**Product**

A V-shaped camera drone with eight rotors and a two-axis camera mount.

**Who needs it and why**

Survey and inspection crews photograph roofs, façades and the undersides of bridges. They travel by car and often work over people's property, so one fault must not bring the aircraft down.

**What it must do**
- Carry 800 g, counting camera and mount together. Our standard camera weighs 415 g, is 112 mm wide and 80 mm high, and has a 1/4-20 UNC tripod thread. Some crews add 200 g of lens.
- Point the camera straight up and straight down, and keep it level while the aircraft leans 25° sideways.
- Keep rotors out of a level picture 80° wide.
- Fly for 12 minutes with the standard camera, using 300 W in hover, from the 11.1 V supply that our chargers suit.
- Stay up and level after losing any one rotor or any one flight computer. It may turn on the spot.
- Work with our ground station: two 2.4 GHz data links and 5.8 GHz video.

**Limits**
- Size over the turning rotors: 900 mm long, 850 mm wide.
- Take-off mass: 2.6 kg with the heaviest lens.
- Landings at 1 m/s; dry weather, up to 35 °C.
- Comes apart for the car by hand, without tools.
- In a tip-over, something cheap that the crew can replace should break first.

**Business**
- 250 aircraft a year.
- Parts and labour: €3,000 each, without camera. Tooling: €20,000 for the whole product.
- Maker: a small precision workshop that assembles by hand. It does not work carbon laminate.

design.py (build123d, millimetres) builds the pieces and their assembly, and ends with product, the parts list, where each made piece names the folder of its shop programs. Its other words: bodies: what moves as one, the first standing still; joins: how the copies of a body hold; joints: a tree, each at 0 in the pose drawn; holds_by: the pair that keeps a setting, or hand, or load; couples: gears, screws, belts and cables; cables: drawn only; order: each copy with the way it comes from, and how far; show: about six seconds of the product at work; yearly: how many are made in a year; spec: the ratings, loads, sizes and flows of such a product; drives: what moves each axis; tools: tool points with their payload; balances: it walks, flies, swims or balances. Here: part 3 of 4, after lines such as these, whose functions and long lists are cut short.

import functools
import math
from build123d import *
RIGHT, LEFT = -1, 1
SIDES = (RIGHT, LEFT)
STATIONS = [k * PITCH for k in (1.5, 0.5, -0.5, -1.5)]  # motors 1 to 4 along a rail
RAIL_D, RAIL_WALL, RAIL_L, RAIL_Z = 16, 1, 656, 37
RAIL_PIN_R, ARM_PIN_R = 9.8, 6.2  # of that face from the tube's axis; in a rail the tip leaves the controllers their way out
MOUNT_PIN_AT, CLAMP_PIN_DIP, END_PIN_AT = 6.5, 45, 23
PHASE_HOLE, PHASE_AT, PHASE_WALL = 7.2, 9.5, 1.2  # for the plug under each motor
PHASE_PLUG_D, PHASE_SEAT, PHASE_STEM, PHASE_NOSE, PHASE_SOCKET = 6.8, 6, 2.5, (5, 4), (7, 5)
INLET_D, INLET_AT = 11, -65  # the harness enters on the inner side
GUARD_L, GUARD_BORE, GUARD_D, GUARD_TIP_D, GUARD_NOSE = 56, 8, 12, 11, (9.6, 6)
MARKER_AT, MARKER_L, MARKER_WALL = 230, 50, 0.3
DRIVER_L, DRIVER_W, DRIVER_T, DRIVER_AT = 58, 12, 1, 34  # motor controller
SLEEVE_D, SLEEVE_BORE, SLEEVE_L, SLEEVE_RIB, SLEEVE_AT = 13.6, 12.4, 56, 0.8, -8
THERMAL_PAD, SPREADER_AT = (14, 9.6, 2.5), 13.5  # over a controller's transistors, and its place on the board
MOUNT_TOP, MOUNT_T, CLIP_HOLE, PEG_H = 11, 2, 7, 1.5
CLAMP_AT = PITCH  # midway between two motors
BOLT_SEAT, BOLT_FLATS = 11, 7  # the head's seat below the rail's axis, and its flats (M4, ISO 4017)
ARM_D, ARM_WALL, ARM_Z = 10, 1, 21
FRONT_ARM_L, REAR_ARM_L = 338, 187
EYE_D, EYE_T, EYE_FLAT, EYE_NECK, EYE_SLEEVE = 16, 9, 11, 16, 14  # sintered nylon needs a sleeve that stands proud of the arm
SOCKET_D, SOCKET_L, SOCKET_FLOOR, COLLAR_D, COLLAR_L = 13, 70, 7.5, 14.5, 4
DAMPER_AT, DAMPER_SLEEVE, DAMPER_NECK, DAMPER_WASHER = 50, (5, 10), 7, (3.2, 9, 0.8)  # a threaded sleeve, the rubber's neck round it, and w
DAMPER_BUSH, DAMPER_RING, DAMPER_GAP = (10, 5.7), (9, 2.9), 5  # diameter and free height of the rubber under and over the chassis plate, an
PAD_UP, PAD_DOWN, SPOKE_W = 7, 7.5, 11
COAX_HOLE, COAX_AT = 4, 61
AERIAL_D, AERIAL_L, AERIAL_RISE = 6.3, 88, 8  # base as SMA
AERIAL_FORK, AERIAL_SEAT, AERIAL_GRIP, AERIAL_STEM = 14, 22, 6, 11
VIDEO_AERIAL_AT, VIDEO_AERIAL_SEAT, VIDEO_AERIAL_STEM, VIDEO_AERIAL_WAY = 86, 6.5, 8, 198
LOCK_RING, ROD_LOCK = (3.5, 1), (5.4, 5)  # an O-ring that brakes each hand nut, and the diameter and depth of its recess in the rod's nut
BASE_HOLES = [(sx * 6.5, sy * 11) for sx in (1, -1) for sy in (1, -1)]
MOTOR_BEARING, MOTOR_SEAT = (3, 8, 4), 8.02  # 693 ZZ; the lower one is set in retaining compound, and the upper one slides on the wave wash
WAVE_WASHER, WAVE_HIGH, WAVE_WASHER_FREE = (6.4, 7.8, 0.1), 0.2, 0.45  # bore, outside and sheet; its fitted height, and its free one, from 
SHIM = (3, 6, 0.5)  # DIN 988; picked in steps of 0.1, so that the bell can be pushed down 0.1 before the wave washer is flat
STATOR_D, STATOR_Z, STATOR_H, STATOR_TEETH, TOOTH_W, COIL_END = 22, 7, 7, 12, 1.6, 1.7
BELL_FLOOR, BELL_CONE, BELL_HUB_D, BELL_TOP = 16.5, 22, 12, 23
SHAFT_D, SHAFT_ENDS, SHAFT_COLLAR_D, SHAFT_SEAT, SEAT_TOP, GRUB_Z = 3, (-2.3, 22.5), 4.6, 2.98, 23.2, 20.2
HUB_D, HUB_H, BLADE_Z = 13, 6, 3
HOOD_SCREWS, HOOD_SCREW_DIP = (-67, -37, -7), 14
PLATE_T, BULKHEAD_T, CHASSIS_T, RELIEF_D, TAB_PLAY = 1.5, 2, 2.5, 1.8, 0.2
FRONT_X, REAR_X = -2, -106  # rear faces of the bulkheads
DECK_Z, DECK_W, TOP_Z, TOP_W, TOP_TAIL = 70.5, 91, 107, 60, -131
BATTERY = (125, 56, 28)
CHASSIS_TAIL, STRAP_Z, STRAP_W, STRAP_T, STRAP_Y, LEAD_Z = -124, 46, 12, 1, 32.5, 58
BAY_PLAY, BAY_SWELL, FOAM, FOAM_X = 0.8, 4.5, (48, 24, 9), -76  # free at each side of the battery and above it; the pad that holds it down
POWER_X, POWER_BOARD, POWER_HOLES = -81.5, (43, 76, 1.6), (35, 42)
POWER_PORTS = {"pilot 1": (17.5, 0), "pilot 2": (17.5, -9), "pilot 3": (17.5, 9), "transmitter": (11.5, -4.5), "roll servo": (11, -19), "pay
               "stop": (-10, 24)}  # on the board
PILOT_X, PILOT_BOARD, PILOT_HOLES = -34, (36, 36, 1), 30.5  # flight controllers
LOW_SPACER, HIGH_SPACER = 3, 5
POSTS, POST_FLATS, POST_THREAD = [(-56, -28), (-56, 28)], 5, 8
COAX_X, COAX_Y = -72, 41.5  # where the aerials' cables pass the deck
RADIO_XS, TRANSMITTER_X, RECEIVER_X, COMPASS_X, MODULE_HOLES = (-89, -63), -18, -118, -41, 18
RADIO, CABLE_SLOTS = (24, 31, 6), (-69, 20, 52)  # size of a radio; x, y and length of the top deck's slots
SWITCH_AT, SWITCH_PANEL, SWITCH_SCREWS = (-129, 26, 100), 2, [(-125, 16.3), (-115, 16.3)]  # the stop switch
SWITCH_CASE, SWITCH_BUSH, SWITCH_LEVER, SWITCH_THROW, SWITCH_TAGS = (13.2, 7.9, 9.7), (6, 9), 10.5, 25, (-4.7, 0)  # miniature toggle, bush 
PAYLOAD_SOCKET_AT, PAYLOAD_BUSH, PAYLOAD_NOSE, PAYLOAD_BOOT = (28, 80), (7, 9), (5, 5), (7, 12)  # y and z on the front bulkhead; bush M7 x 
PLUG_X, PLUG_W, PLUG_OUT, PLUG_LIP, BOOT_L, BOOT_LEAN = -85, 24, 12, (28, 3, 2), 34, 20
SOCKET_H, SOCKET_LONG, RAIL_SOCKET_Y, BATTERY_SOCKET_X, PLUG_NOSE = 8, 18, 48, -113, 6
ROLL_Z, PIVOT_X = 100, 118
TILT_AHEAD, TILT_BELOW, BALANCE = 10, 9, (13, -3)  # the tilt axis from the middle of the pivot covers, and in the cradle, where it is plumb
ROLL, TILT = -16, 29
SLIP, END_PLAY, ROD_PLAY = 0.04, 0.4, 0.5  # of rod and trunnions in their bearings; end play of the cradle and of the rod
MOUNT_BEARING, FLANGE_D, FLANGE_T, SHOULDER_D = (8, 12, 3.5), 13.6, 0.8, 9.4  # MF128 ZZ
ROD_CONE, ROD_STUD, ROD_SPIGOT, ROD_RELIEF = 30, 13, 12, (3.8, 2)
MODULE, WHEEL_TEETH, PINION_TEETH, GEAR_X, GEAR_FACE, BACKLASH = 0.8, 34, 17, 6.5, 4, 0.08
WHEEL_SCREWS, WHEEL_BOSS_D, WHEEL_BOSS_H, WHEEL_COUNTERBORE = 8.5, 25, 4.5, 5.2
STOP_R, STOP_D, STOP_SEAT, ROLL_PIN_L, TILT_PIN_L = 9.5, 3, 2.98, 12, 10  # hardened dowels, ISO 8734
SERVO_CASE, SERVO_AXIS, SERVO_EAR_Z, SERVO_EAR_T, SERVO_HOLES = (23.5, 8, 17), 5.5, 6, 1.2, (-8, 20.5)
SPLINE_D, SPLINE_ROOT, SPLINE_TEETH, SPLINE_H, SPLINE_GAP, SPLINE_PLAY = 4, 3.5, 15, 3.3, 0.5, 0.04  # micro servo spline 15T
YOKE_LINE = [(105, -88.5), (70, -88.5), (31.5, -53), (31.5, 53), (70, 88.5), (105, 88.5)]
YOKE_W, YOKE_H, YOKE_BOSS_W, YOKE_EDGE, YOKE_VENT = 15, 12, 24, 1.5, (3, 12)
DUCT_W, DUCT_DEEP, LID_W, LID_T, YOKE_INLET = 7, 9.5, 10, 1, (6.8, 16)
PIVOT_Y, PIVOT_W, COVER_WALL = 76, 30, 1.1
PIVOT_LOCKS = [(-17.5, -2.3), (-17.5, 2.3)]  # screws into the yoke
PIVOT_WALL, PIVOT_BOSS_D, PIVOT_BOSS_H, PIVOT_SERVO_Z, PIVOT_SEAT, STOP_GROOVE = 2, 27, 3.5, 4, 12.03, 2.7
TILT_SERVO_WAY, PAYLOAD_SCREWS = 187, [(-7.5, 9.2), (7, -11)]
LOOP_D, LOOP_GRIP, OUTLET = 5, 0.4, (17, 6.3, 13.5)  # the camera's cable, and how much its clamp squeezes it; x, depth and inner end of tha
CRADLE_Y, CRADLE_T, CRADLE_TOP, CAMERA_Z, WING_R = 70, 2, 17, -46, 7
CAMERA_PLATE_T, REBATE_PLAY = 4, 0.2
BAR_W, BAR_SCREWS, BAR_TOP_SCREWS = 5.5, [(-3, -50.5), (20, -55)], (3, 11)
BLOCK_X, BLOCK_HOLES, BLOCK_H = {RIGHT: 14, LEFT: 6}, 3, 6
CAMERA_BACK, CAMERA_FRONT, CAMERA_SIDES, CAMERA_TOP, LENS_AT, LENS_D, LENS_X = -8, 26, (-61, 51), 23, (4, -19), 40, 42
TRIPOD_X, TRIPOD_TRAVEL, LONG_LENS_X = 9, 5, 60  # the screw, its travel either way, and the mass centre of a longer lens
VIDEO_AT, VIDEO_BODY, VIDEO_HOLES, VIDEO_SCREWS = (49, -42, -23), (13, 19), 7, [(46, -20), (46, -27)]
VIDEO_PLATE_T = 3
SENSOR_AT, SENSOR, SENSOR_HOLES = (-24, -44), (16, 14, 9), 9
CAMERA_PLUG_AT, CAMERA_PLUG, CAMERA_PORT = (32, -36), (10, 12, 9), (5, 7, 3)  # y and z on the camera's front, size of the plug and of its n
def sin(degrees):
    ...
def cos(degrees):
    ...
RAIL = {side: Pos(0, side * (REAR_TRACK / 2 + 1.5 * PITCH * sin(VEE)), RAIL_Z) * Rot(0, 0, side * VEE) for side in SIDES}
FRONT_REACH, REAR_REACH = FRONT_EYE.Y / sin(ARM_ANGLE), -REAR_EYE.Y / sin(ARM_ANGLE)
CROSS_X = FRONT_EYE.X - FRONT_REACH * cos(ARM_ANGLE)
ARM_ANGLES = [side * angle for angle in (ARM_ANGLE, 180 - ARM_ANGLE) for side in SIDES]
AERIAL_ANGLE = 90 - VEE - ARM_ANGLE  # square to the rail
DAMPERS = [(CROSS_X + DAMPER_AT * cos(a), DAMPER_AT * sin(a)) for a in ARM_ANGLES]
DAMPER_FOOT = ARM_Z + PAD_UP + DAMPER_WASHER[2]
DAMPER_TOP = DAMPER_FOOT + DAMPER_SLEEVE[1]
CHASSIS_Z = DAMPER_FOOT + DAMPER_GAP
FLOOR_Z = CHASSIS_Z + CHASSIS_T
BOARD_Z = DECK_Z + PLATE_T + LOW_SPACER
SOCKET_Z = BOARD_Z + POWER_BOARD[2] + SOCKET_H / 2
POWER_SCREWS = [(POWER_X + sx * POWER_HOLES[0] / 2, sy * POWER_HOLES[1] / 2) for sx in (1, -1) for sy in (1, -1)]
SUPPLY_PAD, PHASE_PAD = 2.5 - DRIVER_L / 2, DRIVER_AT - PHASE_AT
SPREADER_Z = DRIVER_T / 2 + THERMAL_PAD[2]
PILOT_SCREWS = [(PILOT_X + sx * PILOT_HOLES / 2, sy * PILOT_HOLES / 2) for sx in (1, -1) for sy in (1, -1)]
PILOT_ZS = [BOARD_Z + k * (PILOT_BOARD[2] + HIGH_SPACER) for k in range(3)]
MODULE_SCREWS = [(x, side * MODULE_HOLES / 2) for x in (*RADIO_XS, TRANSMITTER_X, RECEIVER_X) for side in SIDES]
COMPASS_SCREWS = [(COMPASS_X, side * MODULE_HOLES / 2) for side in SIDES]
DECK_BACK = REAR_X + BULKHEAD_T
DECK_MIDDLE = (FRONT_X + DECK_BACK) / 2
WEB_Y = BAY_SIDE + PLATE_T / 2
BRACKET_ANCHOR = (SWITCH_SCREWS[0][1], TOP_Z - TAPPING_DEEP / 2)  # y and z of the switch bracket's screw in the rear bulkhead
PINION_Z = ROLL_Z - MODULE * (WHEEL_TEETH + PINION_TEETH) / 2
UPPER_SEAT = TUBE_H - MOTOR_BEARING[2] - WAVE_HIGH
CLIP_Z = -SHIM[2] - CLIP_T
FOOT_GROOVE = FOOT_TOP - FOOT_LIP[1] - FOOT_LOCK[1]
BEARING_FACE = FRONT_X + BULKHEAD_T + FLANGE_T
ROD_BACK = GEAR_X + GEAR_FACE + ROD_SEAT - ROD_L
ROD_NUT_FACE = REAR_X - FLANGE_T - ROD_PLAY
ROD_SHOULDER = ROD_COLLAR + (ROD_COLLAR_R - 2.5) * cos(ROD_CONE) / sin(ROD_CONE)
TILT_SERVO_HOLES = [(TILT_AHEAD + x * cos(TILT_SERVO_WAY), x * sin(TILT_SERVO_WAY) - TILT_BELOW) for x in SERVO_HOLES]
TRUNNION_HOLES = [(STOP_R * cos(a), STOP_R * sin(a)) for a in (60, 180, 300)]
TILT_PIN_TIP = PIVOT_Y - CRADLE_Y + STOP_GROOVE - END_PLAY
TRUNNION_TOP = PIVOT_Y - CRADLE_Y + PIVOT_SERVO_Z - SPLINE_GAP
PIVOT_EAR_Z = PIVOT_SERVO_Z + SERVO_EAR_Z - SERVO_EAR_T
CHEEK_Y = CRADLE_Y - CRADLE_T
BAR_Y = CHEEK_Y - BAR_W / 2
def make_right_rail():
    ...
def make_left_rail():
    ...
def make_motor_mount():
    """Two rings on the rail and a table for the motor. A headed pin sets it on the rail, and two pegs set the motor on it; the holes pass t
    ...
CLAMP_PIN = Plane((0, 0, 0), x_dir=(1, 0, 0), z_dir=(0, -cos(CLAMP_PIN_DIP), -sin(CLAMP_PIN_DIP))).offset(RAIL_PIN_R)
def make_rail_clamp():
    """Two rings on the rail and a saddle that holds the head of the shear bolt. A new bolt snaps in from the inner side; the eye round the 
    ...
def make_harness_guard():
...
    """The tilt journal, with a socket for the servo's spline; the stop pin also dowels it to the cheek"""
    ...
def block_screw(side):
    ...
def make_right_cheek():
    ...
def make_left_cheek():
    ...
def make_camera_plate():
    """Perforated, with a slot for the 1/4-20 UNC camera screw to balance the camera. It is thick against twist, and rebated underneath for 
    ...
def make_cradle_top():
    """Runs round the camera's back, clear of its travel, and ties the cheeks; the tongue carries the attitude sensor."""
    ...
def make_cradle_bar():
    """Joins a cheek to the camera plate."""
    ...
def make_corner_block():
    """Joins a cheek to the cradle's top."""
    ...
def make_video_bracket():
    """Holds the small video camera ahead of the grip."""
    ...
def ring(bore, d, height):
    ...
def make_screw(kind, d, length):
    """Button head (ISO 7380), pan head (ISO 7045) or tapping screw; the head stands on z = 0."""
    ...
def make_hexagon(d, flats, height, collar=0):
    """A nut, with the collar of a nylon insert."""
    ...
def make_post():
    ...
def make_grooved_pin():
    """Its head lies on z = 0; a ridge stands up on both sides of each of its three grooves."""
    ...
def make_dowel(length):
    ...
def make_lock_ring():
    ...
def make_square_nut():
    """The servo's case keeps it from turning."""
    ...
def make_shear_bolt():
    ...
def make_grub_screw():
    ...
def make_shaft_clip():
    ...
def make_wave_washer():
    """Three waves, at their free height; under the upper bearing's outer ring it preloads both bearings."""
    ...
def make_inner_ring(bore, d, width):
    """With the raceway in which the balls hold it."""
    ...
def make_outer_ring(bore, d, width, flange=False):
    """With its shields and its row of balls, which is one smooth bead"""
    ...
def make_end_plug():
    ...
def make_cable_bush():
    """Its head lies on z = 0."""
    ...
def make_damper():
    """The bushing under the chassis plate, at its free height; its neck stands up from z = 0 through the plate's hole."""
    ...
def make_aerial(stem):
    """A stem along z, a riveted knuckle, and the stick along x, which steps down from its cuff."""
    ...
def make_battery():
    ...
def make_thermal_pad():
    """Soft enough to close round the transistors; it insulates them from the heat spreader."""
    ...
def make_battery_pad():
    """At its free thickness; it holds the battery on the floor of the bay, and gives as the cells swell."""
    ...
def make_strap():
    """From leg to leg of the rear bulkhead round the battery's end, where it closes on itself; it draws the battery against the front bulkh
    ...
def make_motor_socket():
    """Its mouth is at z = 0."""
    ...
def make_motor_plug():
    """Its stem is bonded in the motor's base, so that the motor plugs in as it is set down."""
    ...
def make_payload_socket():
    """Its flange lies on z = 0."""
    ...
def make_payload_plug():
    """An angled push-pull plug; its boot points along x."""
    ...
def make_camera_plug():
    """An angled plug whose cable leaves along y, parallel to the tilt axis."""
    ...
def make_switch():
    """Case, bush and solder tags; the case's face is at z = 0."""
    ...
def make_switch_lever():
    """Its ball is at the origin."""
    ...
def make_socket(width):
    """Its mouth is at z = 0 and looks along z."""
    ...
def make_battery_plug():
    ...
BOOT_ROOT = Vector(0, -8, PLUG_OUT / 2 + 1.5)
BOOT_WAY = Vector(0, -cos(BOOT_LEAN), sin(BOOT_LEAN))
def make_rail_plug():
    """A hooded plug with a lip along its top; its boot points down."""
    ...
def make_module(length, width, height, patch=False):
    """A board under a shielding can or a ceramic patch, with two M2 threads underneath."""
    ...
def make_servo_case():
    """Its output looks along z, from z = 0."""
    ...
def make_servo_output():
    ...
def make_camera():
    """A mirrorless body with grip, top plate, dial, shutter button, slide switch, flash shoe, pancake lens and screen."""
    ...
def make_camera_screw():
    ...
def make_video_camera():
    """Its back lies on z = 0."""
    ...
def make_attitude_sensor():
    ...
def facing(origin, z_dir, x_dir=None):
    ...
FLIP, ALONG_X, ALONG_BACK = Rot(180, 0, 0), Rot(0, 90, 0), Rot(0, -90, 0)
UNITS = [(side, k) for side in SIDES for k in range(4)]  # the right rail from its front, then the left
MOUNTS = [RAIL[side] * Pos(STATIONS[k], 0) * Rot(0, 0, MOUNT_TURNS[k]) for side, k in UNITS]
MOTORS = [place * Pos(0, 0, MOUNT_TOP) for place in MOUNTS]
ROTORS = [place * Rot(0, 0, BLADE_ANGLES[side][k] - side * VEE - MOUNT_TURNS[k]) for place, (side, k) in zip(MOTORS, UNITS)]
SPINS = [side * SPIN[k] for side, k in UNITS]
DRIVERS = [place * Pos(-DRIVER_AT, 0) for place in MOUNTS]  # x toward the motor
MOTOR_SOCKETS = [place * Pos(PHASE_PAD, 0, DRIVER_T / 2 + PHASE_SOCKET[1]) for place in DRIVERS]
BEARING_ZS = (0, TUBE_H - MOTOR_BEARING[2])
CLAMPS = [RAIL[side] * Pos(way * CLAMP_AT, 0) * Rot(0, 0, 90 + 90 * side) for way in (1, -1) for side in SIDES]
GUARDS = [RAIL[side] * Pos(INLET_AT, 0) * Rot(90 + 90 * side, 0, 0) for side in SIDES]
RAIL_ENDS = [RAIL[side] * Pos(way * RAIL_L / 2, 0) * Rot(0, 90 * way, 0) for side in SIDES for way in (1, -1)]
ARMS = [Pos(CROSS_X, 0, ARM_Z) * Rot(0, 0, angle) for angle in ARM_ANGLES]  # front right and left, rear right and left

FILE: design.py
REACHES = (FRONT_REACH, FRONT_REACH, REAR_REACH, REAR_REACH)
REAR_ENDS = [arm * Pos(REAR_REACH, 0) * Rot(90 + 90 * side, 0, 0) for arm, side in zip(ARMS[2:], SIDES)]
FORKS = [end * Pos(-AERIAL_FORK, 0) * Rot(0, 0, AERIAL_ANGLE) for end in REAR_ENDS]
AERIALS = [fork * facing((AERIAL_SEAT, 0, 0), (1, 0, 0), (0, -cos(AERIAL_RISE), -side * sin(AERIAL_RISE))) for fork, side in zip(FORKS, SIDES)]
HOLDER = ARMS[2] * Pos(VIDEO_AERIAL_AT, 0)
VIDEO_AERIAL = HOLDER * Pos(0, 0, VIDEO_AERIAL_SEAT) * Rot(0, 0, VIDEO_AERIAL_WAY - ARM_ANGLES[2])
HOOD_SEATS = [hood_screw_seat(x, side).location for side in SIDES for x in HOOD_SCREWS]
RAIL_SOCKETS = [facing((PLUG_X, side * RAIL_SOCKET_Y, SOCKET_Z), (0, side, 0), (-side, 0, 0)) for side in SIDES]
BATTERY_SOCKET = facing((BATTERY_SOCKET_X, 0, SOCKET_Z), (-1, 0, 0), (0, -1, 0))
SWITCH = facing(SWITCH_AT, (-1, 0, 0), (0, 0, 1))
SWITCH_LEVER_PLACE = SWITCH * Pos(0, 0, SWITCH_BUSH[1] - 0.35 * SWITCH_BUSH[0]) * Rot(0, -SWITCH_THROW / 2, 0)
SWITCH_SEATS = [*[Pos(x, y, TOP_Z + PLATE_T) for x, y in SWITCH_SCREWS], Pos(DECK_BACK, *BRACKET_ANCHOR) * ALONG_X]
PAYLOAD_SOCKET = facing((FRONT_X + BULKHEAD_T, *PAYLOAD_SOCKET_AT), (1, 0, 0), (0, 0, -1))
ROLL_BEARINGS = [Pos(BEARING_FACE, 0, ROLL_Z) * ALONG_BACK, Pos(REAR_X - FLANGE_T, 0, ROLL_Z) * ALONG_X]
ROLL_SERVO = facing((FRONT_X + BULKHEAD_T + SERVO_EAR_Z, 0, PINION_Z), (1, 0, 0), (0, -1, 0))
GEAR_RATIO = WHEEL_TEETH / PINION_TEETH
PINION = Pos(GEAR_X, 0, PINION_Z) * Rot(-GEAR_RATIO * ROLL, 0, 0) * facing((0, 0, 0), (1, 0, 0), (0, 0, 1))
YOKE = Pos(0, 0, ROLL_Z) * Rot(ROLL, 0, 0)
WHEEL = YOKE * facing((GEAR_X, 0, 0), (1, 0, 0), (0, 1, 0))
PIVOTS = [YOKE * facing((PIVOT_X, side * PIVOT_Y, 0), (0, side, 0), (1, 0, 0)) for side in SIDES]
TILT_BEARINGS = [place * Pos(TILT_AHEAD, side * TILT_BELOW, -FLANGE_T) for place, side in zip(PIVOTS, SIDES)]
COVER_SEATS = [place * seat.location for place, side in zip(PIVOTS, SIDES) for seat in pivot_seats(side)]
TILT_SERVO = PIVOTS[0] * Pos(TILT_AHEAD, -TILT_BELOW, PIVOT_SERVO_Z) * Rot(0, 0, TILT_SERVO_WAY) * FLIP
TILT_AXIS = YOKE * Pos(PIVOT_X + TILT_AHEAD, 0, -TILT_BELOW)
CRADLE = TILT_AXIS * Rot(0, TILT, 0) * Pos(-BALANCE[0], 0, -BALANCE[1])
TRUNNIONS = [CRADLE * facing((BALANCE[0], side * CRADLE_Y, BALANCE[1]), (0, side, 0), (0, 0, 1)) for side in SIDES]
VIDEO = CRADLE * facing(VIDEO_AT, (1, 0, 0), (0, 1, 0))
CHEEK_SCREWS = [CRADLE * facing((x, side * CRADLE_Y, z), (0, side, 0)) for side in SIDES for x, z in (*BAR_SCREWS, block_screw(side))]
BRACKET_SCREWS = [CRADLE * facing((x, -CRADLE_Y, z), (0, -1, 0)) for x, z in VIDEO_SCREWS]

if __name__ == "__main__":
    motor_mount, rail_clamp, harness_guard, sleeve, controller = make_motor_mount(), make_rail_clamp(), make_harness_guard(), make_controller_sleeve(), make_motor_controller()
    spreader, thermal_pad = make_heat_spreader(), make_thermal_pad()
    base, bell, shaft, stator, winding, magnet_ring = make_motor_base(), make_motor_bell(), make_motor_shaft(), make_stator(), make_winding(), make_magnet_ring()
    clockwise, anticlockwise = make_clockwise_propeller(), make_anticlockwise_propeller()
    front_arm, rear_arm, front_end, rear_end, foot_nut = make_front_arm(), make_rear_arm(), make_front_arm_end(), make_rear_arm_end(), make_foot_nut()
    ledge, web, flight_controller, trunnion = make_hood_ledge(), make_side_web(), make_flight_controller(), make_trunnion()
    cradle_bar, corner_block, pin, motor_socket, motor_plug = make_cradle_bar(), make_corner_block(), make_grooved_pin(), make_motor_socket(), make_motor_plug()
    motor_inner, motor_outer, mount_inner, mount_outer = make_inner_ring(*MOTOR_BEARING), make_outer_ring(*MOTOR_BEARING), make_inner_ring(*MOUNT_BEARING), make_outer_ring(*MOUNT_BEARING, True)
    clip, grub, prop_washer, prop_nut, shear_bolt, end_plug = make_shaft_clip(), make_grub_screw(), ring(4.3, 9, 0.8), make_hexagon(4, 7, 3.2, 1.8), make_shear_bolt(), make_end_plug()
    marker, damper, aerial = ring(RAIL_D + 0.05, RAIL_D + 2 * MARKER_WALL, MARKER_L), make_damper(), make_aerial(AERIAL_STEM)
    damper_ring, damper_sleeve, damper_washer, wave_washer, shim = ring(DAMPER_SLEEVE[0], *DAMPER_RING), ring(3, *DAMPER_SLEEVE), ring(*DAMPER_WASHER), make_wave_washer(), ring(*SHIM)
    small_nut, post, lock_ring, tilt_pin = make_hexagon(2, 4, 1.6), make_post(), make_lock_ring(), make_dowel(TILT_PIN_L)
    low_spacer, high_spacer, radio, rail_socket, rail_plug = ring(2.2, 4, LOW_SPACER), ring(2.2, 4, HIGH_SPACER), make_module(*RADIO), make_socket(PLUG_W - 2), make_rail_plug()
    servo_case, servo_output, tapping = make_servo_case(), make_servo_output(), make_screw("tapping", 2.2, 6.5)
    pan, button = functools.partial(make_screw, "pan", 2), functools.partial(make_screw, "button")

    assembly = Compound(children=[
        Pos(CROSS_X, 0, ARM_Z) * make_cross_hub(),  # Cross hub-1
        *[arm * Pos(FRONT_REACH - EYE_NECK - FRONT_ARM_L, 0) * front_arm for arm in ARMS[:2]],  # Front arm
        *[arm * Pos(REAR_REACH - EYE_NECK - REAR_ARM_L, 0) * rear_arm for arm in ARMS[2:]],  # Rear arm
        *[arm * Pos(FRONT_REACH, 0) * front_end for arm in ARMS[:2]],  # Front arm end
        *[place * rear_end for place in REAR_ENDS],  # Rear arm end
        *[arm * Pos(reach - END_PIN_AT, 0, ARM_PIN_R) * pin for arm, reach in zip(ARMS, REACHES)],  # Arm end pin
        *[arm * Pos(COAX_AT, 0, SOCKET_D / 2) * make_cable_bush() for arm in ARMS[2:]],  # Cable bush
        *[place * aerial for place in AERIALS],  # Data aerial
        HOLDER * make_aerial_holder(),  # Aerial holder-1
        VIDEO_AERIAL * make_aerial(VIDEO_AERIAL_STEM),  # Video aerial-1
        RAIL[RIGHT] * make_right_rail(),  # Right rail-1
        RAIL[LEFT] * make_left_rail(),  # Left rail-1
        *[place * rail_clamp for place in CLAMPS],  # Rail clamp
        *[place * CLAMP_PIN.location * pin for place in CLAMPS],  # Clamp pin
        *[place * Pos(0, 0, -BOLT_SEAT) * shear_bolt for place in CLAMPS],  # Shear bolt
        *[place * Pos(0, 0, -RAIL_Z) * foot_nut for place in CLAMPS],  # Foot nut
        *[place * Pos(0, 0, FOOT_GROOVE + LOCK_RING[1] / 2 - RAIL_Z) * lock_ring for place in CLAMPS],  # Foot nut O-ring
        *[RAIL[side] * Pos(MARKER_AT, 0) * ALONG_X * marker for side in SIDES],  # Marker sleeve
        *[place * end_plug for place in RAIL_ENDS],  # End plug
        *[place * harness_guard for place in GUARDS],  # Harness guard
        *[place * Pos(SLEEVE_AT, 0) * sleeve for place in DRIVERS],  # Controller sleeve
        *[place * Pos(0, 0, -DRIVER_T / 2) * controller for place in DRIVERS],  # Motor controller
        *[place * Pos(SPREADER_AT, 0, SPREADER_Z) * thermal_pad for place in DRIVERS],  # Thermal pad
        *[place * Pos(SPREADER_AT, 0) * spreader for place in DRIVERS],  # Heat spreader
        *[place * motor_socket for place in MOTOR_SOCKETS],  # Motor socket
        *[place * motor_plug for place in MOTOR_SOCKETS],  # Motor plug
        *[place * motor_mount for place in MOUNTS],  # Motor mount
        *[place * Pos(MOUNT_PIN_AT, 0, RAIL_PIN_R) * pin for place in MOUNTS],  # Mount pin
        *[place * base for place in MOTORS],  # Motor base
        *[place * Pos(x, y, -MOUNT_T) * FLIP * button(2.5, 6) for place in MOTORS for x, y in BASE_HOLES],  # Motor screw
        *[place * stator for place in MOTORS],  # Stator
        *[place * winding for place in MOTORS],  # Stator winding
        *[place * Pos(0, 0, z) * motor_outer for place in MOTORS for z in BEARING_ZS],  # Motor bearing outer ring
        *[place * Pos(0, 0, z) * motor_inner for place in ROTORS for z in BEARING_ZS],  # Motor bearing inner ring
        *[place * shaft for place in ROTORS],  # Motor shaft
        *[place * Pos(0, 0, UPPER_SEAT - (WAVE_WASHER_FREE - WAVE_HIGH) / 2) * wave_washer for place in MOTORS],  # Wave washer
        *[place * Pos(0, 0, -SHIM[2]) * shim for place in ROTORS],  # Shaft shim
        *[place * Pos(0, 0, CLIP_Z) * clip for place in ROTORS],  # Shaft clip
        *[place * bell for place in ROTORS],  # Motor bell
        *[place * Pos(SHAFT_D / 2 + 3, 0, GRUB_Z) * ALONG_X * grub for place in ROTORS],  # Grub screw
        *[place * magnet_ring for place in ROTORS],  # Magnet ring
        *[place * Pos(0, 0, BELL_TOP) * clockwise for place, spin in zip(ROTORS, SPINS) if spin < 0],  # Clockwise propeller
        *[place * Pos(0, 0, BELL_TOP) * anticlockwise for place, spin in zip(ROTORS, SPINS) if spin > 0],  # Anticlockwise propeller
        *[place * Pos(0, 0, BELL_TOP + HUB_H) * prop_washer for place in ROTORS],  # Propeller washer
        *[place * Pos(0, 0, BELL_TOP + HUB_H + 0.8) * prop_nut for place in ROTORS],  # Propeller nut
        *[Pos(x, y, CHASSIS_Z) * damper for x, y in DAMPERS],  # Damper
        *[Pos(x, y, FLOOR_Z) * damper_ring for x, y in DAMPERS],  # Damper ring
        *[Pos(x, y, DAMPER_FOOT) * damper_sleeve for x, y in DAMPERS],  # Damper sleeve
        *[Pos(x, y, z) * damper_washer for z in (ARM_Z + PAD_UP, DAMPER_TOP) for x, y in DAMPERS],  # Damper washer
        *[Pos(x, y, ARM_Z - PAD_DOWN) * FLIP * button(3, 20) for x, y in DAMPERS],  # Hub screw
        *[Pos(x, y, DAMPER_TOP + DAMPER_WASHER[2]) * button(3, 5) for x, y in DAMPERS],  # Damper screw
        Pos(0, 0, CHASSIS_Z) * make_chassis_plate(),  # Chassis plate-1
        Plane.YZ.offset(FRONT_X).location * make_front_bulkhead(),  # Front bulkhead-1
        Plane.YZ.offset(REAR_X).location * make_rear_bulkhead(),  # Rear bulkhead-1
        Pos(0, 0, DECK_Z) * make_deck(),  # Deck-1
        Pos(0, 0, TOP_Z) * make_top_deck(),  # Top deck-1
        *[Pos(x, y, DECK_Z + PLATE_T) * post for x, y in POSTS],  # Deck post
        *[place * button(2.5, 6) for x, y in POSTS for place in (Pos(x, y, DECK_Z) * FLIP, Pos(x, y, TOP_Z + PLATE_T))],  # Post screw
        *[Pos(HOOD_SCREWS[1], 0) * Rot(0, 0, 90 - 90 * side) * ledge for side in SIDES],  # Hood ledge
        *[Pos(DECK_MIDDLE, side * WEB_Y + PLATE_T / 2) * Plane.XZ.location * web for side in SIDES],  # Side web
        Pos(FOAM_X, 0, DECK_Z) * make_battery_pad(),  # Battery pad-1
        make_hood(),  # Hood-1
        make_aerial_window(),  # Aerial window-1
        *[place * tapping for place in HOOD_SEATS],  # Hood screw
        Pos(POWER_X, 0, BOARD_Z) * make_power_board(),  # Power board-1
        *[Pos(PILOT_X, 0, z) * flight_controller for z in PILOT_ZS],  # Flight controller
        *[Pos(x, y, DECK_Z + PLATE_T) * low_spacer for x, y in POWER_SCREWS + PILOT_SCREWS],  # Low spacer
        *[Pos(x, y, z - HIGH_SPACER) * high_spacer for z in PILOT_ZS[1:] for x, y in PILOT_SCREWS],  # High spacer
        *[Pos(x, y, DECK_Z) * FLIP * pan(8) for x, y in POWER_SCREWS],  # Board screw
        *[Pos(x, y, DECK_Z) * FLIP * pan(20) for x, y in PILOT_SCREWS],  # Stack screw
        *[Pos(x, y, z) * small_nut for places, z in ((POWER_SCREWS, BOARD_Z + POWER_BOARD[2]), (PILOT_SCREWS, PILOT_ZS[2] + PILOT_BOARD[2])) for x, y in places],  # Board nut
        *[place * rail_socket for place in RAIL_SOCKETS],  # Rail socket
        *[place * rail_plug for place in RAIL_SOCKETS],  # Rail plug
        BATTERY_SOCKET * make_socket(16),  # Battery socket-1
        BATTERY_SOCKET * make_battery_plug(),  # Battery plug-1
        Pos(FRONT_X, 0, FLOOR_Z) * make_battery(),  # Battery-1
        make_strap(),  # Battery strap-1
        *[Pos(x, 0, TOP_Z + PLATE_T) * radio for x in RADIO_XS],  # Data radio
        Pos(TRANSMITTER_X, 0, TOP_Z + PLATE_T) * make_module(24, 24, 7),  # Video transmitter-1
        Pos(RECEIVER_X, 0, TOP_Z + PLATE_T) * make_module(22, 24, 9, True),  # Satellite receiver-1
        *[Pos(x, y, TOP_Z) * FLIP * pan(4) for x, y in MODULE_SCREWS],  # Module screw
        Pos(COMPASS_X, 0, TOP_Z + PLATE_T) * make_module(14, 24, 5),  # Compass-1
        *[Pos(x, y, TOP_Z) * FLIP * pan(4) for x, y in COMPASS_SCREWS],  # Compass screw
        make_switch_bracket(),  # Switch bracket-1
        *[place * tapping for place in SWITCH_SEATS],  # Bracket screw
        SWITCH * make_switch(),  # Stop switch-1
        SWITCH_LEVER_PLACE * make_switch_lever(),  # Stop switch lever-1
        SWITCH * Pos(0, 0, SWITCH_PANEL) * make_hexagon(SWITCH_BUSH[0], 8, 2),  # Stop switch nut-1
        PAYLOAD_SOCKET * make_payload_socket(),  # Payload socket-1
        PAYLOAD_SOCKET * Pos(0, 0, -BULKHEAD_T) * FLIP * make_hexagon(PAYLOAD_BUSH[0], 9, 2),  # Payload socket nut-1
        PAYLOAD_SOCKET * Pos(0, 0, PLATE_T) * make_payload_plug(),  # Payload plug-1
        *[place * mount_outer for place in ROLL_BEARINGS],  # Roll bearing outer ring
        *[place * mount_inner for place in ROLL_BEARINGS],  # Roll bearing inner ring
        ROLL_SERVO * servo_case,  # Roll servo case-1
        PINION * Pos(0, 0, -SPLINE_GAP) * servo_output,  # Roll servo output-1
        *[ROLL_SERVO * Pos(x, 0, SERVO_EAR_T - SERVO_EAR_Z) * pan(5) for x in SERVO_HOLES],  # Servo screw
        *[ROLL_SERVO * Pos(x, 0, -SERVO_EAR_Z - BULKHEAD_T) * FLIP * make_square_nut() for x in SERVO_HOLES],  # Servo nut
        PINION * make_roll_pinion(),  # Roll pinion-1
        PINION * Pos(0, 0, GEAR_FACE) * pan(5),  # Pinion screw-1
        YOKE * make_yoke(),  # Yoke-1
        YOKE * Pos(0, 0, YOKE_H / 2 - LID_T) * make_yoke_lid(),  # Yoke lid-1
        YOKE * Pos(ROD_BACK, 0) * ALONG_X * make_roll_rod(),  # Roll rod-1
        YOKE * Pos(ROD_BACK, 0) * ALONG_BACK * make_rod_end(),  # Rod end-1
        YOKE * Pos(ROD_BACK - ROD_SHOULDER - ROD_RELIEF[1] / 2, 0) * ALONG_BACK * lock_ring,  # Rod nut O-ring-1
        YOKE * Pos(ROD_NUT_FACE, 0) * ALONG_BACK * make_rod_nut(),  # Rod nut-1
        WHEEL * make_roll_wheel(),  # Roll wheel-1
        *[WHEEL * Pos(side * WHEEL_SCREWS, 0) * FLIP * button(2.5, 10) for side in SIDES],  # Wheel screw
        WHEEL * Pos(0, -STOP_R, FRONT_X - GEAR_X - END_PLAY) * make_dowel(ROLL_PIN_L),  # Roll stop pin-1
        PIVOTS[0] * make_pivot_block(),  # Pivot block-1
        PIVOTS[1] * make_left_pivot_block(),  # Left pivot block-1
        *[place * Pos(x, y, YOKE_LINE[-1][1] - PIVOT_Y + YOKE_W / 2 + 2) * pan(6) for place in PIVOTS for x, y in PIVOT_LOCKS],  # Block screw
        PIVOTS[0] * make_right_pivot_cover(),  # Right pivot cover-1
        PIVOTS[1] * make_left_pivot_cover(),  # Left pivot cover-1
        *[place * tapping for place in COVER_SEATS],  # Cover screw
        *[place * mount_outer for place in TILT_BEARINGS],  # Tilt bearing outer ring
        *[place * mount_inner for place in TILT_BEARINGS],  # Tilt bearing inner ring
        TILT_SERVO * servo_case,  # Tilt servo case-1
        TRUNNIONS[0] * Pos(0, 0, TRUNNION_TOP + SPLINE_GAP) * FLIP * servo_output,  # Tilt servo output-1
        PIVOTS[1] * Pos(0, 0, PIVOT_EAR_Z) * make_payload_board(),  # Payload board-1
        *[place * Pos(x, y, PIVOT_EAR_Z + thick) * tapping for place, bosses, thick in zip(PIVOTS, (TILT_SERVO_HOLES, PAYLOAD_SCREWS), (SERVO_EAR_T, 1)) for x, y in bosses],  # Boss screw
        *[place * trunnion for place in TRUNNIONS],  # Trunnion
        *[place * Pos(x, y, -CRADLE_T) * FLIP * pan(6) for place in TRUNNIONS for x, y in TRUNNION_HOLES],  # Trunnion screw
        *[place * Pos(STOP_R, 0, TILT_PIN_TIP - TILT_PIN_L) * tilt_pin for place in TRUNNIONS],  # Tilt stop pin
        TRUNNIONS[0] * Pos(0, 0, TRUNNION_SEAT) * FLIP * pan(6),  # Spline screw-1
        CRADLE * Plane.XZ.offset(CHEEK_Y).location * make_right_cheek(),  # Right cheek-1
        CRADLE * Plane.XZ.offset(-CRADLE_Y).location * make_left_cheek(),  # Left cheek-1
        *[CRADLE * Pos(0, side * BAR_Y) * cradle_bar for side in SIDES],  # Cradle bar
        *[CRADLE * Pos(BLOCK_X[side], side * BAR_Y, CRADLE_TOP) * Rot(0, 0, 90 + 90 * side) * corner_block for side in SIDES],  # Corner block
        *[place * tapping for place in CHEEK_SCREWS + BRACKET_SCREWS],  # Cheek screw
        CRADLE * Pos(0, 0, CAMERA_Z - CAMERA_PLATE_T) * make_camera_plate(),  # Camera plate-1
        *[CRADLE * Pos(x, side * BAR_Y, CAMERA_Z) * tapping for side in SIDES for x in BAR_TOP_SCREWS],  # Plate screw
        CRADLE * Pos(0, 0, CRADLE_TOP) * make_cradle_top(),  # Cradle top-1
        *[CRADLE * Pos(BLOCK_X[side] - side * BLOCK_HOLES, side * BAR_Y, CRADLE_TOP + PLATE_T) * tapping for side in SIDES],  # Top screw
        CRADLE * Pos(*SENSOR_AT, CRADLE_TOP) * make_attitude_sensor(),  # Attitude sensor-1

        *[CRADLE * Pos(SENSOR_AT[0] + side * SENSOR_HOLES / 2, SENSOR_AT[1], CRADLE_TOP + PLATE_T) * pan(5) for side in SIDES],  # Sensor screw
        CRADLE * make_video_bracket(),  # Video bracket-1
        VIDEO * make_video_camera(),  # Video camera-1
        *[VIDEO * Pos(side * VIDEO_HOLES, side * VIDEO_HOLES, -VIDEO_PLATE_T) * FLIP * pan(6) for side in SIDES],  # Video screw
        CRADLE * make_camera(),  # Camera-1
        CRADLE * Pos(TRIPOD_X, LENS_AT[0], CAMERA_Z - CAMERA_PLATE_T) * FLIP * make_camera_screw(),  # Camera screw-1
        CRADLE * Pos(CAMERA_FRONT, *CAMERA_PLUG_AT) * make_camera_plug(),  # Camera plug-1
    ])


# ================================================================ Cables
def at(place, x, y, z):
    return (place * Pos(x, y, z)).position


def lead(d, finish, corners, bodies=("frame",)):
    """A cable through the corners, bent at a little over three diameters; the last body named holds all further corners."""
    corners = [Vector(c) for c in corners]
    ways = [(b - a).normalized() for a, b in zip(corners, corners[1:])]
    holders = [*bodies, *bodies[-1:] * len(corners)]
    through = [(holders[0], corners[0], ways[0])]
    for body, corner, a, b in zip(holders[1:], corners[1:], ways, ways[1:]):
        back = max(3.2 * d * math.tan(math.radians(a.get_angle(b)) / 2), d / 2)
        through += [(body, corner - a * back, a), (body, corner + b * back, b)]
    through.append((holders[len(corners) - 1], corners[-1], ways[-1]))
    return {"d": d, "finish": finish, "through": [[body, [round(v, 2) for v in point], [round(v, 3) for v in way]] for body, point, way in through]}


def cores(count, corners, bodies=("frame",), d=0.9):
    """Plus, minus and the signals, in a bundle that follows the corners."""
    corners = [Vector(c) for c in corners]
    ways = [(b - a).normalized() for a, b in zip(corners, corners[1:])]
    square, frames = Plane((0, 0, 0), z_dir=ways[0]).x_dir, []
    for a, b in zip(ways[:1] + ways, ways + ways[-1:]):
        middle = (a + b).normalized()
        square = (square - middle * square.dot(middle)).normalized()
        frames.append((square, middle.cross(square)))
    apart = d / 2 / sin(180 / count)
    return [lead(d, finish, [corner + (u * cos(angle) + v * sin(angle)) * apart for corner, (u, v) in zip(corners, frames)], bodies)
            for angle, finish in zip([360 * k / count for k in range(count)], (RED, BLACK, *[GREY] * count))]


RED, BLACK, GREY = "#8c1a14 rubber", "black rubber", "dark grey rubber"
WIRES = [(2.2, GREY, 1.3, 1.2, 2.4), (2.2, BLACK, 1.3, -1.2, -2.4), (1.2, BLACK, 3.1, 0, 0)]  # diameter, colour, place in the guard (along, up), place across the rail
UNDER_BOARD = -3.5


def rail_harness(side):
    """From the plug a forward and an aft branch run to the inner controllers, and from these to the outer ones.

    Each branch is soldered to its two controllers on the bench, and drawn in from the rail's end by its lead, whose three crimped contacts then click into poles of their own in the plug.
    With its two motors lifted off and the contacts released, it comes out the same way."""
    index = SIDES.index(side)
    plug, rail, drivers = RAIL_SOCKETS[index], RAIL[side], DRIVERS[4 * index:4 * index + 4]
    boot, down = at(plug, *(BOOT_ROOT + BOOT_WAY * BOOT_L)), at(plug, *BOOT_WAY) - plug.position
    inlet, cables = at(rail, INLET_AT, 0, 0), []
    for way, inner, outer in ((1, drivers[1], drivers[0]), (-1, drivers[2], drivers[3])):
        for d, finish, along, up, across in WIRES:
            on = -(DRIVER_T + d) / 2
            start = boot + Vector(way * along, side * up, up * sin(BOOT_LEAN))
            guard = lambda out: inlet + Vector(way * along, -side * out, up)
            run = [start, start + down * (10 - up), guard(GUARD_L + 14), guard(-1.5), at(rail, INLET_AT + way * 20, across, up)]
            if way > 0:
                run += [at(inner, SUPPLY_PAD - 20, across, on), at(inner, SUPPLY_PAD - 1, across, on)]
                link = [at(inner, SUPPLY_PAD + 1, across, on), at(inner, SUPPLY_PAD + 7, across, UNDER_BOARD), at(inner, DRIVER_AT, across, UNDER_BOARD),
                        at(outer, SUPPLY_PAD - 20, across, on), at(outer, SUPPLY_PAD, across, on)]
            else:
                run += [at(inner, DRIVER_AT, across, UNDER_BOARD), at(inner, SUPPLY_PAD + 7, across, UNDER_BOARD), at(inner, SUPPLY_PAD + 1, across, on)]
                link = [at(inner, SUPPLY_PAD - 1, across, on), at(inner, SUPPLY_PAD - 20, across, on), at(inner, SUPPLY_PAD - 50, 0, across),
                        at(outer, SUPPLY_PAD - 20, across, on), at(outer, SUPPLY_PAD, across, on)]
            cables += [lead(d, finish, run), lead(d, finish, link)]
    return cables


def phase_wires(motor):
    """The winding's three ends, soldered to the plug in the base before the bell goes on."""
    d = 1.7
    return [lead(d, BLACK, [at(motor, 1 - PHASE_AT, d * k, z) for z in (STATOR_Z - COIL_END - 0.3, PHASE_STEM)]) for k in (-1, 0, 1)]


def aerial_cable(side):
    """From a radio down the pod's side, through a bush into the hollow rear arm and on to its aerial."""
    index = SIDES.index(side)
    arm, x, top = ARMS[2 + index], RADIO_XS[index] - 6 * side, TOP_Z + PLATE_T + 4.2
    hole = at(arm, COAX_AT, 0, 0)
    return lead(1.1, BLACK, [(x, side * (RADIO[1] / 2 - 2), top), (x, side * 20, top), (x, side * 20, 96), (COAX_X, side * COAX_Y, 88), (COAX_X, side * COAX_Y, 60),
                             hole + Vector(0, 0, 14), hole, FORKS[index].position, at(FORKS[index], AERIAL_SEAT, 0, 0)])


def port(name, above=0):
    x, y = POWER_PORTS[name]
    return Vector(POWER_X + x, y, BOARD_Z + POWER_BOARD[2] + 1 + above)


def pod_cables():
    top, board, pilot = TOP_Z + PLATE_T + 4.2, BOARD_Z + POWER_BOARD[2] + 1, [z + PILOT_BOARD[2] + 1 for z in PILOT_ZS]
    back, rear = PILOT_X - PILOT_BOARD[0] / 2, FRONT_X - BATTERY[0]
    servo = at(ROLL_SERVO, 6, 0, -SERVO_CASE[2])
    battery = [lead(3.4, finish, [(rear, y, LEAD_Z), (rear - 12, y, LEAD_Z), (rear - 12, y, SOCKET_Z), (BATTERY_SOCKET_X - 9, y, SOCKET_Z)]) for finish, y in ((RED, 3.6), (BLACK, -3.6))]
    buses = [cores(5, [port(f"pilot {k + 1}"), Vector(POWER_X + POWER_PORTS["pilot 1"][0], POWER_PORTS[f"pilot {k + 1}"][1], max(z, board + 7)),
                              (back - 3, 0, z + 1.5 * (k == 0)), (back + 1, 0, z)]) for k, z in enumerate(pilot)]
    radios = [cores(4, [(x, side * (RADIO[1] / 2 - 2), top), (x, side * 20, top), (x, side * 20, 99), (PILOT_X, side * 27, 96), (PILOT_X, side * 27, z), (PILOT_X, side * 16, z)])
              for x, side, z in ((RADIO_XS[0] + 1, RIGHT, pilot[0]), (RADIO_XS[1], LEFT, pilot[1]))]
    receiver = cores(4, [(RECEIVER_X, 10, top), (RECEIVER_X, 20, top), (-86, 20, top), (-82, 20, 102), (PILOT_X - 5, 22, 102), (PILOT_X - 2, 23, pilot[2]), (PILOT_X - 1, 16, pilot[2])])
    compass = cores(4, [(COMPASS_X, -10, top), (COMPASS_X, -19, top), (-51, -19, top), (-51, -19, 102), (PILOT_X + 3, -23, 100), (PILOT_X + 3, -23, pilot[1]), (PILOT_X + 1, -16, pilot[1])])
    transmitter = cores(3, [(TRANSMITTER_X - 8, 10, top), (TRANSMITTER_X - 8, 20, top), (-48, 20, top), (-62, 20, 100), port("transmitter", 16), port("transmitter")])
    video_aerial = lead(1.1, BLACK, [(TRANSMITTER_X - 6, -10, top), (TRANSMITTER_X - 6, -23, top), (-58, -22, top), (-66, -22, 97), (COAX_X, -COAX_Y - 1.3, 88), (COAX_X, -COAX_Y - 1.3, 60),
                                     at(HOLDER, -18, 0, VIDEO_AERIAL_SEAT + 5), at(HOLDER, -8, 0, VIDEO_AERIAL_SEAT + 2.2), at(HOLDER, -AERIAL_D / 2, 0, VIDEO_AERIAL_SEAT + 2.2)])
    roll = cores(3, [servo, servo + Vector(-3.6, 0, 0), (-14, -22, 92), (-56, -22, 90), port("roll servo", 10), port("roll servo")])
    socket = at(PAYLOAD_SOCKET, 0, 0, -PAYLOAD_BUSH[1])
    payload = cores(5, [socket, socket + Vector(-7, 0, 0), (-24, 18, 95), port("payload", 17), port("payload")])
    tags = [at(SWITCH, x, 0, -SWITCH_CASE[2] - 4) for x in SWITCH_TAGS]
    stop = [lead(0.9, finish, [tag, tag + Vector(13, 0, 0), port("stop", 14) + pole, port("stop") + pole]) for finish, tag, pole in zip((RED, GREY), tags, (Vector(-0.5, 0, 0), Vector(0.5, 0, 0)))]
    return [core for bundle in (battery, *buses, *radios, receiver, compass, transmitter, [video_aerial], roll, payload, stop) for core in bundle]


def duct(side, z, ahead=0):
    """The two bends of the yoke's duct on one side, from the middle outward."""
    return [at(YOKE, x + ahead, y, z) for x, y in (YOKE_LINE[3:5] if side == LEFT else YOKE_LINE[2:0:-1])]


def mount_cables():
    """The payload lead hangs in a bight from its plug, for the whole range of roll; silicone holds it in the yoke's inlet"""
    left, (x, depth, inner), inlet = PIVOTS[1], OUTLET, (YOKE_LINE[2][0] + 1.5, YOKE_INLET[1])
    boot, over, under = at(PAYLOAD_SOCKET, PAYLOAD_BOOT[1], 0, PLATE_T + PAYLOAD_BOOT[0]), PIVOT_EAR_Z + 2.2, PIVOT_EAR_Z - 1
    payload = lead(2.4, BLACK, [boot, boot + Vector(0, 0, -19), at(YOKE, *inlet, -48), at(YOKE, *inlet, 2.5), *duct(LEFT, 2.5, 1),
                                at(left, -13, -2.5, 12.5), at(left, -4, -4.4, over), at(left, 5, -4.4, over)], ("frame",) * 2 + ("yoke",))
    servo = at(TILT_SERVO, 14, SERVO_CASE[1] / 2, -12)
    tilt = cores(3, [at(left, 5, 7.5, over), at(left, -4, 7.5, over + 2), at(left, -11, 2.2, 12.5), at(left, -20, 2.2, 12.5), *duct(LEFT, -2.2, -1.5)[::-1],
                     at(YOKE, YOKE_LINE[2][0] - 0.5, 0, -2.2), *duct(RIGHT, -2.2, -1.5), at(PIVOTS[0], -10, -2.2, 14), servo], ("yoke",))
    (y, z), (deep, wide, high) = CAMERA_PLUG_AT, CAMERA_PLUG
    plug = lambda across, up=0: at(CRADLE, CAMERA_FRONT + deep / 2, y + across, z + up)
    loop = lead(LOOP_D, BLACK, [at(left, x, 4, depth), at(left, x, inner + 12, depth), at(YOKE, 138, 110, -83), at(YOKE, 130, 73, -78), plug(wide / 2 + 9), plug(wide / 2)],
                ("yoke",) * 4 + ("cradle",))
    tails = cores(7, [at(left, x, 4, depth), at(left, x - 1.5, -5, under - 0.5)], ("yoke",), 0.7)
    back, below, front = SENSOR_AT[0] + 7, CAMERA_Z - CAMERA_PLATE_T - 1.5, CAMERA_FRONT + 9
    sensor = lead(1.4, BLACK, [*[at(CRADLE, *corner) for corner in ((*SENSOR_AT, CRADLE_TOP - SENSOR[2]), (*SENSOR_AT, 2), (back, SENSOR_AT[1], -20), (back, SENSOR_AT[1], below), (20, -12, below))],
                               plug(0, below - z), plug(0, -high / 2)], ("cradle",))
    video = lead(1.4, BLACK, [VIDEO.position, at(VIDEO, 0, 0, -4.8), at(VIDEO, 14, -6, -5), *[at(CRADLE, front, across, CAMERA_Z + 2) for across in (-12, 17)], plug(-wide / 2, -2)], ("cradle",))
    return [payload, *tilt, loop, *tails, sensor, video]


# ================================================================ Product
def names(piece, *numbers):
    return [f"{piece}-{n}" for n in numbers]


def every(piece, count):
    return names(piece, *range(1, count + 1))


def way(place, x, y, z):
    return [round(v, 4) for v in at(place, x, y, z) - place.position]


def put(copies, direction=None, travel=20, **more):
    copies = [copies] if isinstance(copies, str) else copies
    return {"put": copies, **({"from": list(direction), "travel": travel} if direction else {}), **more}


def group(name, *steps):
    return {"group": name, "steps": list(steps)}


def made(folder, material, finish, **more):
    return {"folder": folder, "material": material, "finish": finish, **more}


def bought(name, material, finish, grams, *threads, **more):
    return {"bought": name, "material": material, "finish": finish, "grams": grams, **({"threads": list(threads)} if threads else {}), **more}


def thread(d, start, end, male=False):
    return {"male": male, "d": d, "pitch": {2: 0.4, 2.5: 0.45, 3: 0.5, 4: 0.7, 5: 0.8, 6: 0.75, 6.35: 1.27, 7: 0.5}[d], "from": list(start), "to": list(end)}


def propeller_of(n):
    spin = SPINS[n - 1]
    return f"{'Anticlockwise' if spin > 0 else 'Clockwise'} propeller-{SPINS[:n].count(spin)}"


def bearing(name, n):
    return [f"{name} bearing outer ring-{n}", f"{name} bearing inner ring-{n}"]


ABOVE, BELOW, AHEAD, BEHIND = (0, 0, 1), (0, 0, -1), (1, 0, 0), (-1, 0, 0)
EIGHT = range(1, 9)
ROTOR_NAMES = [f"rotor {'right' if side == RIGHT else 'left'} {k + 1}" for side, k in UNITS]
RAIL_NAMES = ["Right rail-1", "Left rail-1"]
ARM_NAMES = every("Front arm", 2) + every("Rear arm", 2)
END_NAMES = every("Front arm end", 2) + every("Rear arm end", 2)
BLOCK_NAMES = ["Pivot block-1", "Left pivot block-1"]
COVER_NAMES = ["Right pivot cover-1", "Left pivot cover-1"]
CHEEK_NAMES = ["Right cheek-1", "Left cheek-1"]


def motor_steps(n):
    across = way(ROTORS[n - 1], 1, 0, 0)
    return [group(f"bell {n}", put(f"Motor bell-{n}"), put(f"Motor shaft-{n}", BELOW, 10), put(f"Grub screw-{n}", across, 12), put(f"Magnet ring-{n}", BELOW, 22)),
            group(f"motor {n}", put(f"Motor base-{n}"), put(bearing("Motor", 2 * n - 1), BELOW, 6), put(f"Wave washer-{n}", ABOVE, 6), put(bearing("Motor", 2 * n), ABOVE, 6),
                  put(f"Motor plug-{n}", BELOW, 6), put([f"Stator-{n}", f"Stator winding-{n}"], ABOVE, 14), put(f"@bell {n}", ABOVE, 22), put(f"Shaft shim-{n}", BELOW, 4),
                  put(f"Shaft clip-{n}", [-v for v in across], 8)),
            group(f"controller {n}", put(f"Motor controller-{n}"), put(f"Motor socket-{n}", ABOVE, 4), put(f"Controller sleeve-{n}", way(DRIVERS[n - 1], -1, 0, 0), SLEEVE_L),
                  put(f"Thermal pad-{n}", ABOVE, 8), put(f"Heat spreader-{n}", ABOVE, 6))]


def rail_steps(index):
    rail, first = RAIL[SIDES[index]], 4 * index
    on = lambda copy, s: put(copy, way(rail, math.copysign(1, s), 0, 0), RAIL_L / 2 - abs(s) + 75)
    clamps = (index + 1, index + 3)
    pinned = lambda ks: [step for k in ks for step in (on(f"Motor mount-{first + k + 1}", STATIONS[k]), put(f"Mount pin-{first + k + 1}", ABOVE, 6))]
    return [*[group(f"clamp {n}", put(f"Rail clamp-{n}"), put(f"Shear bolt-{n}", ABOVE, 35)) for n in clamps],
            group(f"rail {index + 1}", put(RAIL_NAMES[index]), *[on(f"@controller {first + k + 1}", STATIONS[k]) for k in (1, 2, 0, 3)],
                  put(f"Harness guard-{index + 1}", way(rail, 0, -SIDES[index], 0), 12), *pinned((1, 2)),
                  on(f"@clamp {clamps[0]}", CLAMP_AT), on(f"@clamp {clamps[1]}", -CLAMP_AT), *[put(f"Clamp pin-{n}", way(CLAMPS[n - 1] * CLAMP_PIN.location, 0, 0, 1), 8) for n in clamps],
                  on(f"Marker sleeve-{index + 1}", MARKER_AT), *pinned((0, 3)),
                  put(f"End plug-{2 * index + 1}", way(rail, 1, 0, 0), 12), put(f"End plug-{2 * index + 2}", way(rail, -1, 0, 0), 12),
                  *[put(f"@motor {first + k}", ABOVE, 14) for k in (1, 2, 3, 4)], put(names("Motor screw", *range(4 * first + 1, 4 * first + 17)), BELOW, 22))]


def pod_steps():
    nuts = every("Board nut", 8)
    return [group("power board", put("Power board-1"), put(every("Rail socket", 2) + ["Battery socket-1"], ABOVE, 10)),
            group("deck", put("Deck-1"), put(every("Hood ledge", 2), BELOW, 10), put(every("Board screw", 4) + every("Stack screw", 4), BELOW, 22), put(every("Low spacer", 8), ABOVE, 22),
                  put("@power board", ABOVE, 10), put("Flight controller-1", ABOVE), put(names("High spacer", 1, 2, 3, 4), ABOVE), put("Flight controller-2", ABOVE),
                  put(names("High spacer", 5, 6, 7, 8), ABOVE), put("Flight controller-3", ABOVE), put(nuts, ABOVE, 6), put(every("Deck post", 2), ABOVE, 10), put(names("Post screw", 1, 3), BELOW, 8),
                  put("Battery pad-1", BELOW, 10), put(every("Side web", 2), BELOW, 6)),
            group("front bulkhead", put("Front bulkhead-1"), put(bearing("Roll", 1), AHEAD, 6), put(["Roll servo case-1", "Roll servo output-1"], AHEAD, 14),
                  put(every("Servo screw", 2), AHEAD, 8), put(every("Servo nut", 2), BEHIND, 14), put("Roll pinion-1", AHEAD, 6), put("Pinion screw-1", AHEAD, 8),
                  put("Payload socket-1", AHEAD, 12), put("Payload socket nut-1", BEHIND, 10)),
            group("stop", put("Switch bracket-1"), put(["Stop switch-1", "Stop switch lever-1"], path=[[SWITCH_BUSH[1] + 0.2, 0, 0], way(SWITCH_LEVER_PLACE, 0, 0, -14)]),
                  put("Stop switch nut-1", path=[[SWITCH_PANEL - SWITCH_BUSH[1] - 0.2, 0, 0], way(SWITCH_LEVER_PLACE, 0, 0, 14)])),
            group("rear bulkhead", put("Rear bulkhead-1"), put(bearing("Roll", 2), BEHIND, 6), put("@stop", BEHIND, 6), put("Bracket screw-3", AHEAD, 8)),
            group("core", put("@deck"), put("@front bulkhead", AHEAD, 14), put("@rear bulkhead", BEHIND, 14)),
            group("top deck", put("Top deck-1"), put(every("Data radio", 2) + ["Video transmitter-1", "Satellite receiver-1", "Compass-1"], ABOVE, 10),
                  put(every("Module screw", 8) + every("Compass screw", 2), BELOW, 6)),
            group("pod", put("Chassis plate-1"), put(every("Damper", 4), BELOW, 10), put(every("Damper sleeve", 4), BELOW, 12), put(every("Damper ring", 4), ABOVE, 6),
                  put(names("Damper washer", 5, 6, 7, 8), ABOVE, 6), put(every("Damper screw", 4), ABOVE, 8), put("@core", ABOVE, 10), put("@top deck", ABOVE, 22),
                  put(names("Post screw", 2, 4) + names("Bracket screw", 1, 2), ABOVE, 8)),
            group("hood", put("Hood-1"), put("Aerial window-1", BELOW, 8))]


def mount_steps():
    up, fore = way(CRADLE, 0, 0, 1), way(CRADLE, 1, 0, 0)
    down, aft = [-v for v in up], [-v for v in fore]
    out = [way(place, 0, 0, 1) for place in PIVOTS]
    inward = out[::-1]
    trunnions = [group(f"trunnion {n + 1}", put(f"Trunnion-{n + 1}"), put(f"Tilt stop pin-{n + 1}", out[n], 10)) for n in (0, 1)]
    cheeks = [group(f"cheek {n + 1}", put(CHEEK_NAMES[n]), put(f"@trunnion {n + 1}", out[n], 6), put(names("Trunnion screw", 3 * n + 1, 3 * n + 2, 3 * n + 3), inward[n], 10),
                    put(f"Corner block-{n + 1}", inward[n], 8), put(f"Cheek screw-{3 * n + 3}", out[n], 8), put(f"@pivot {n + 1}", out[n], 14),
                    *[put("Spline screw-1", inward[n], 14)] * (n == 0)) for n in (0, 1)]
    insides = (["Tilt servo case-1", "Tilt servo output-1"], ["Payload board-1"])
    # The right boss screws are only started here, and tightened when the spline has centred the servo
    blocks = [group(f"pivot {n + 1}", put(BLOCK_NAMES[n]), put(bearing("Tilt", n + 1), inward[n], 6), put(insides[n], out[n], 32), put(names("Boss screw", 2 * n + 1, 2 * n + 2), out[n], 28))
              for n in (0, 1)]
    covers = [*[step for n in (0, 1) for step in (put(names("Block screw", 2 * n + 1, 2 * n + 2), out[n], 12), put(COVER_NAMES[n], out[n], 32))],
              *[put(f"Cover screw-{n + 1}", way(seat, 0, 0, 1), 8) for n, seat in enumerate(COVER_SEATS)]]
    return [*blocks, *trunnions, *cheeks,
            group("video", put("Video bracket-1"), put("Video camera-1", fore, 6), put(every("Video screw", 2), aft, 8)),
            group("cradle top", put("Cradle top-1"), put("Attitude sensor-1", down, 6), put(every("Sensor screw", 2), up, 8)),
            group("cradle", put("Camera plate-1"), put(every("Cradle bar", 2), down, 8), put(every("Plate screw", 4), up, 8), put("@cheek 1", out[0], 12), put("@cheek 2", out[1], 12),
                  put("@video", fore, 12), put(names("Cheek screw", 1, 2, 7, 8), out[0], 8), put(names("Cheek screw", 4, 5), out[1], 8),
                  put("@cradle top", up, 12), put(every("Top screw", 2), up, 8)),
            group("wheel", put("Roll wheel-1"), put("Roll stop pin-1", BEHIND, 10)),
            group("payload", put("Yoke-1"), put("Yoke lid-1", way(YOKE, 0, 0, 1), 4), put("Roll rod-1", BEHIND, 18), put("Rod end-1", BEHIND, 14), put("@wheel", BEHIND, 145),
                  put("Rod nut O-ring-1", BEHIND, 14), put(every("Wheel screw", 2), BEHIND, 16), put("@cradle", AHEAD, 14), *covers, put("Camera-1", up, 80), put("Camera screw-1", down, 10),
                  put("Camera plug-1", fore, 8))]


def assembly_order():
    """Cables go in with their parts: each harness with its controllers, and the yoke's leads before its lid"""
    # While their glue sets, the controllers are held by dummy plugs through the rail's holes, and the cross lies on a jig plate by the sockets of its four eyes.
    outward = [way(arm, 1, 0, 0) for arm in ARMS]
    return [*[step for n in EIGHT for step in motor_steps(n)], *rail_steps(0), *rail_steps(1), *pod_steps(), *mount_steps(),
            *[group(f"foot {n}", put(f"Foot nut-{n}"), put(f"Foot nut O-ring-{n}", ABOVE, 4)) for n in range(1, 5)],
            put("Cross hub-1"), *[put(name, out, SOCKET_L) for name, out in zip(ARM_NAMES, outward)], put("Aerial holder-1", outward[2], REAR_REACH - VIDEO_AERIAL_AT),
            *[put(name, out, EYE_SLEEVE + 2) for name, out in zip(END_NAMES, outward)], put(every("Arm end pin", 4) + every("Cable bush", 2), ABOVE, 6),
            *[put(f"Data aerial-{n + 1}", way(AERIALS[n], 0, 0, 1), 8) for n in (0, 1)], put("Video aerial-1", ABOVE, 6),
            put(every("Damper washer", 4), ABOVE, 4), put("@pod", ABOVE, 10), put(every("Hub screw", 4), BELOW, 22),
            put("@hood", ABOVE, 90), *[put(f"Hood screw-{n + 1}", way(seat, 0, 0, 1), 8) for n, seat in enumerate(HOOD_SEATS)],
            put("@rail 1", ABOVE, 30), put("@rail 2", ABOVE, 30), *[put(f"@foot {n}", BELOW, 14) for n in range(1, 5)], *[put(f"Rail plug-{n + 1}", (0, side, 0), 8) for n, side in enumerate(SIDES)],
            put("@payload", AHEAD, 150), put("Rod nut-1", BEHIND, 45), put("Payload plug-1", AHEAD, 7),
            put("Battery-1", BEHIND, 130), put("Battery strap-1", in_place="wound"), put("Battery plug-1", BEHIND, 30),
            put([propeller_of(n) for n in EIGHT], ABOVE, 16), put(every("Propeller washer", 8), ABOVE, 10), put(every("Propeller nut", 8), ABOVE, 10)]
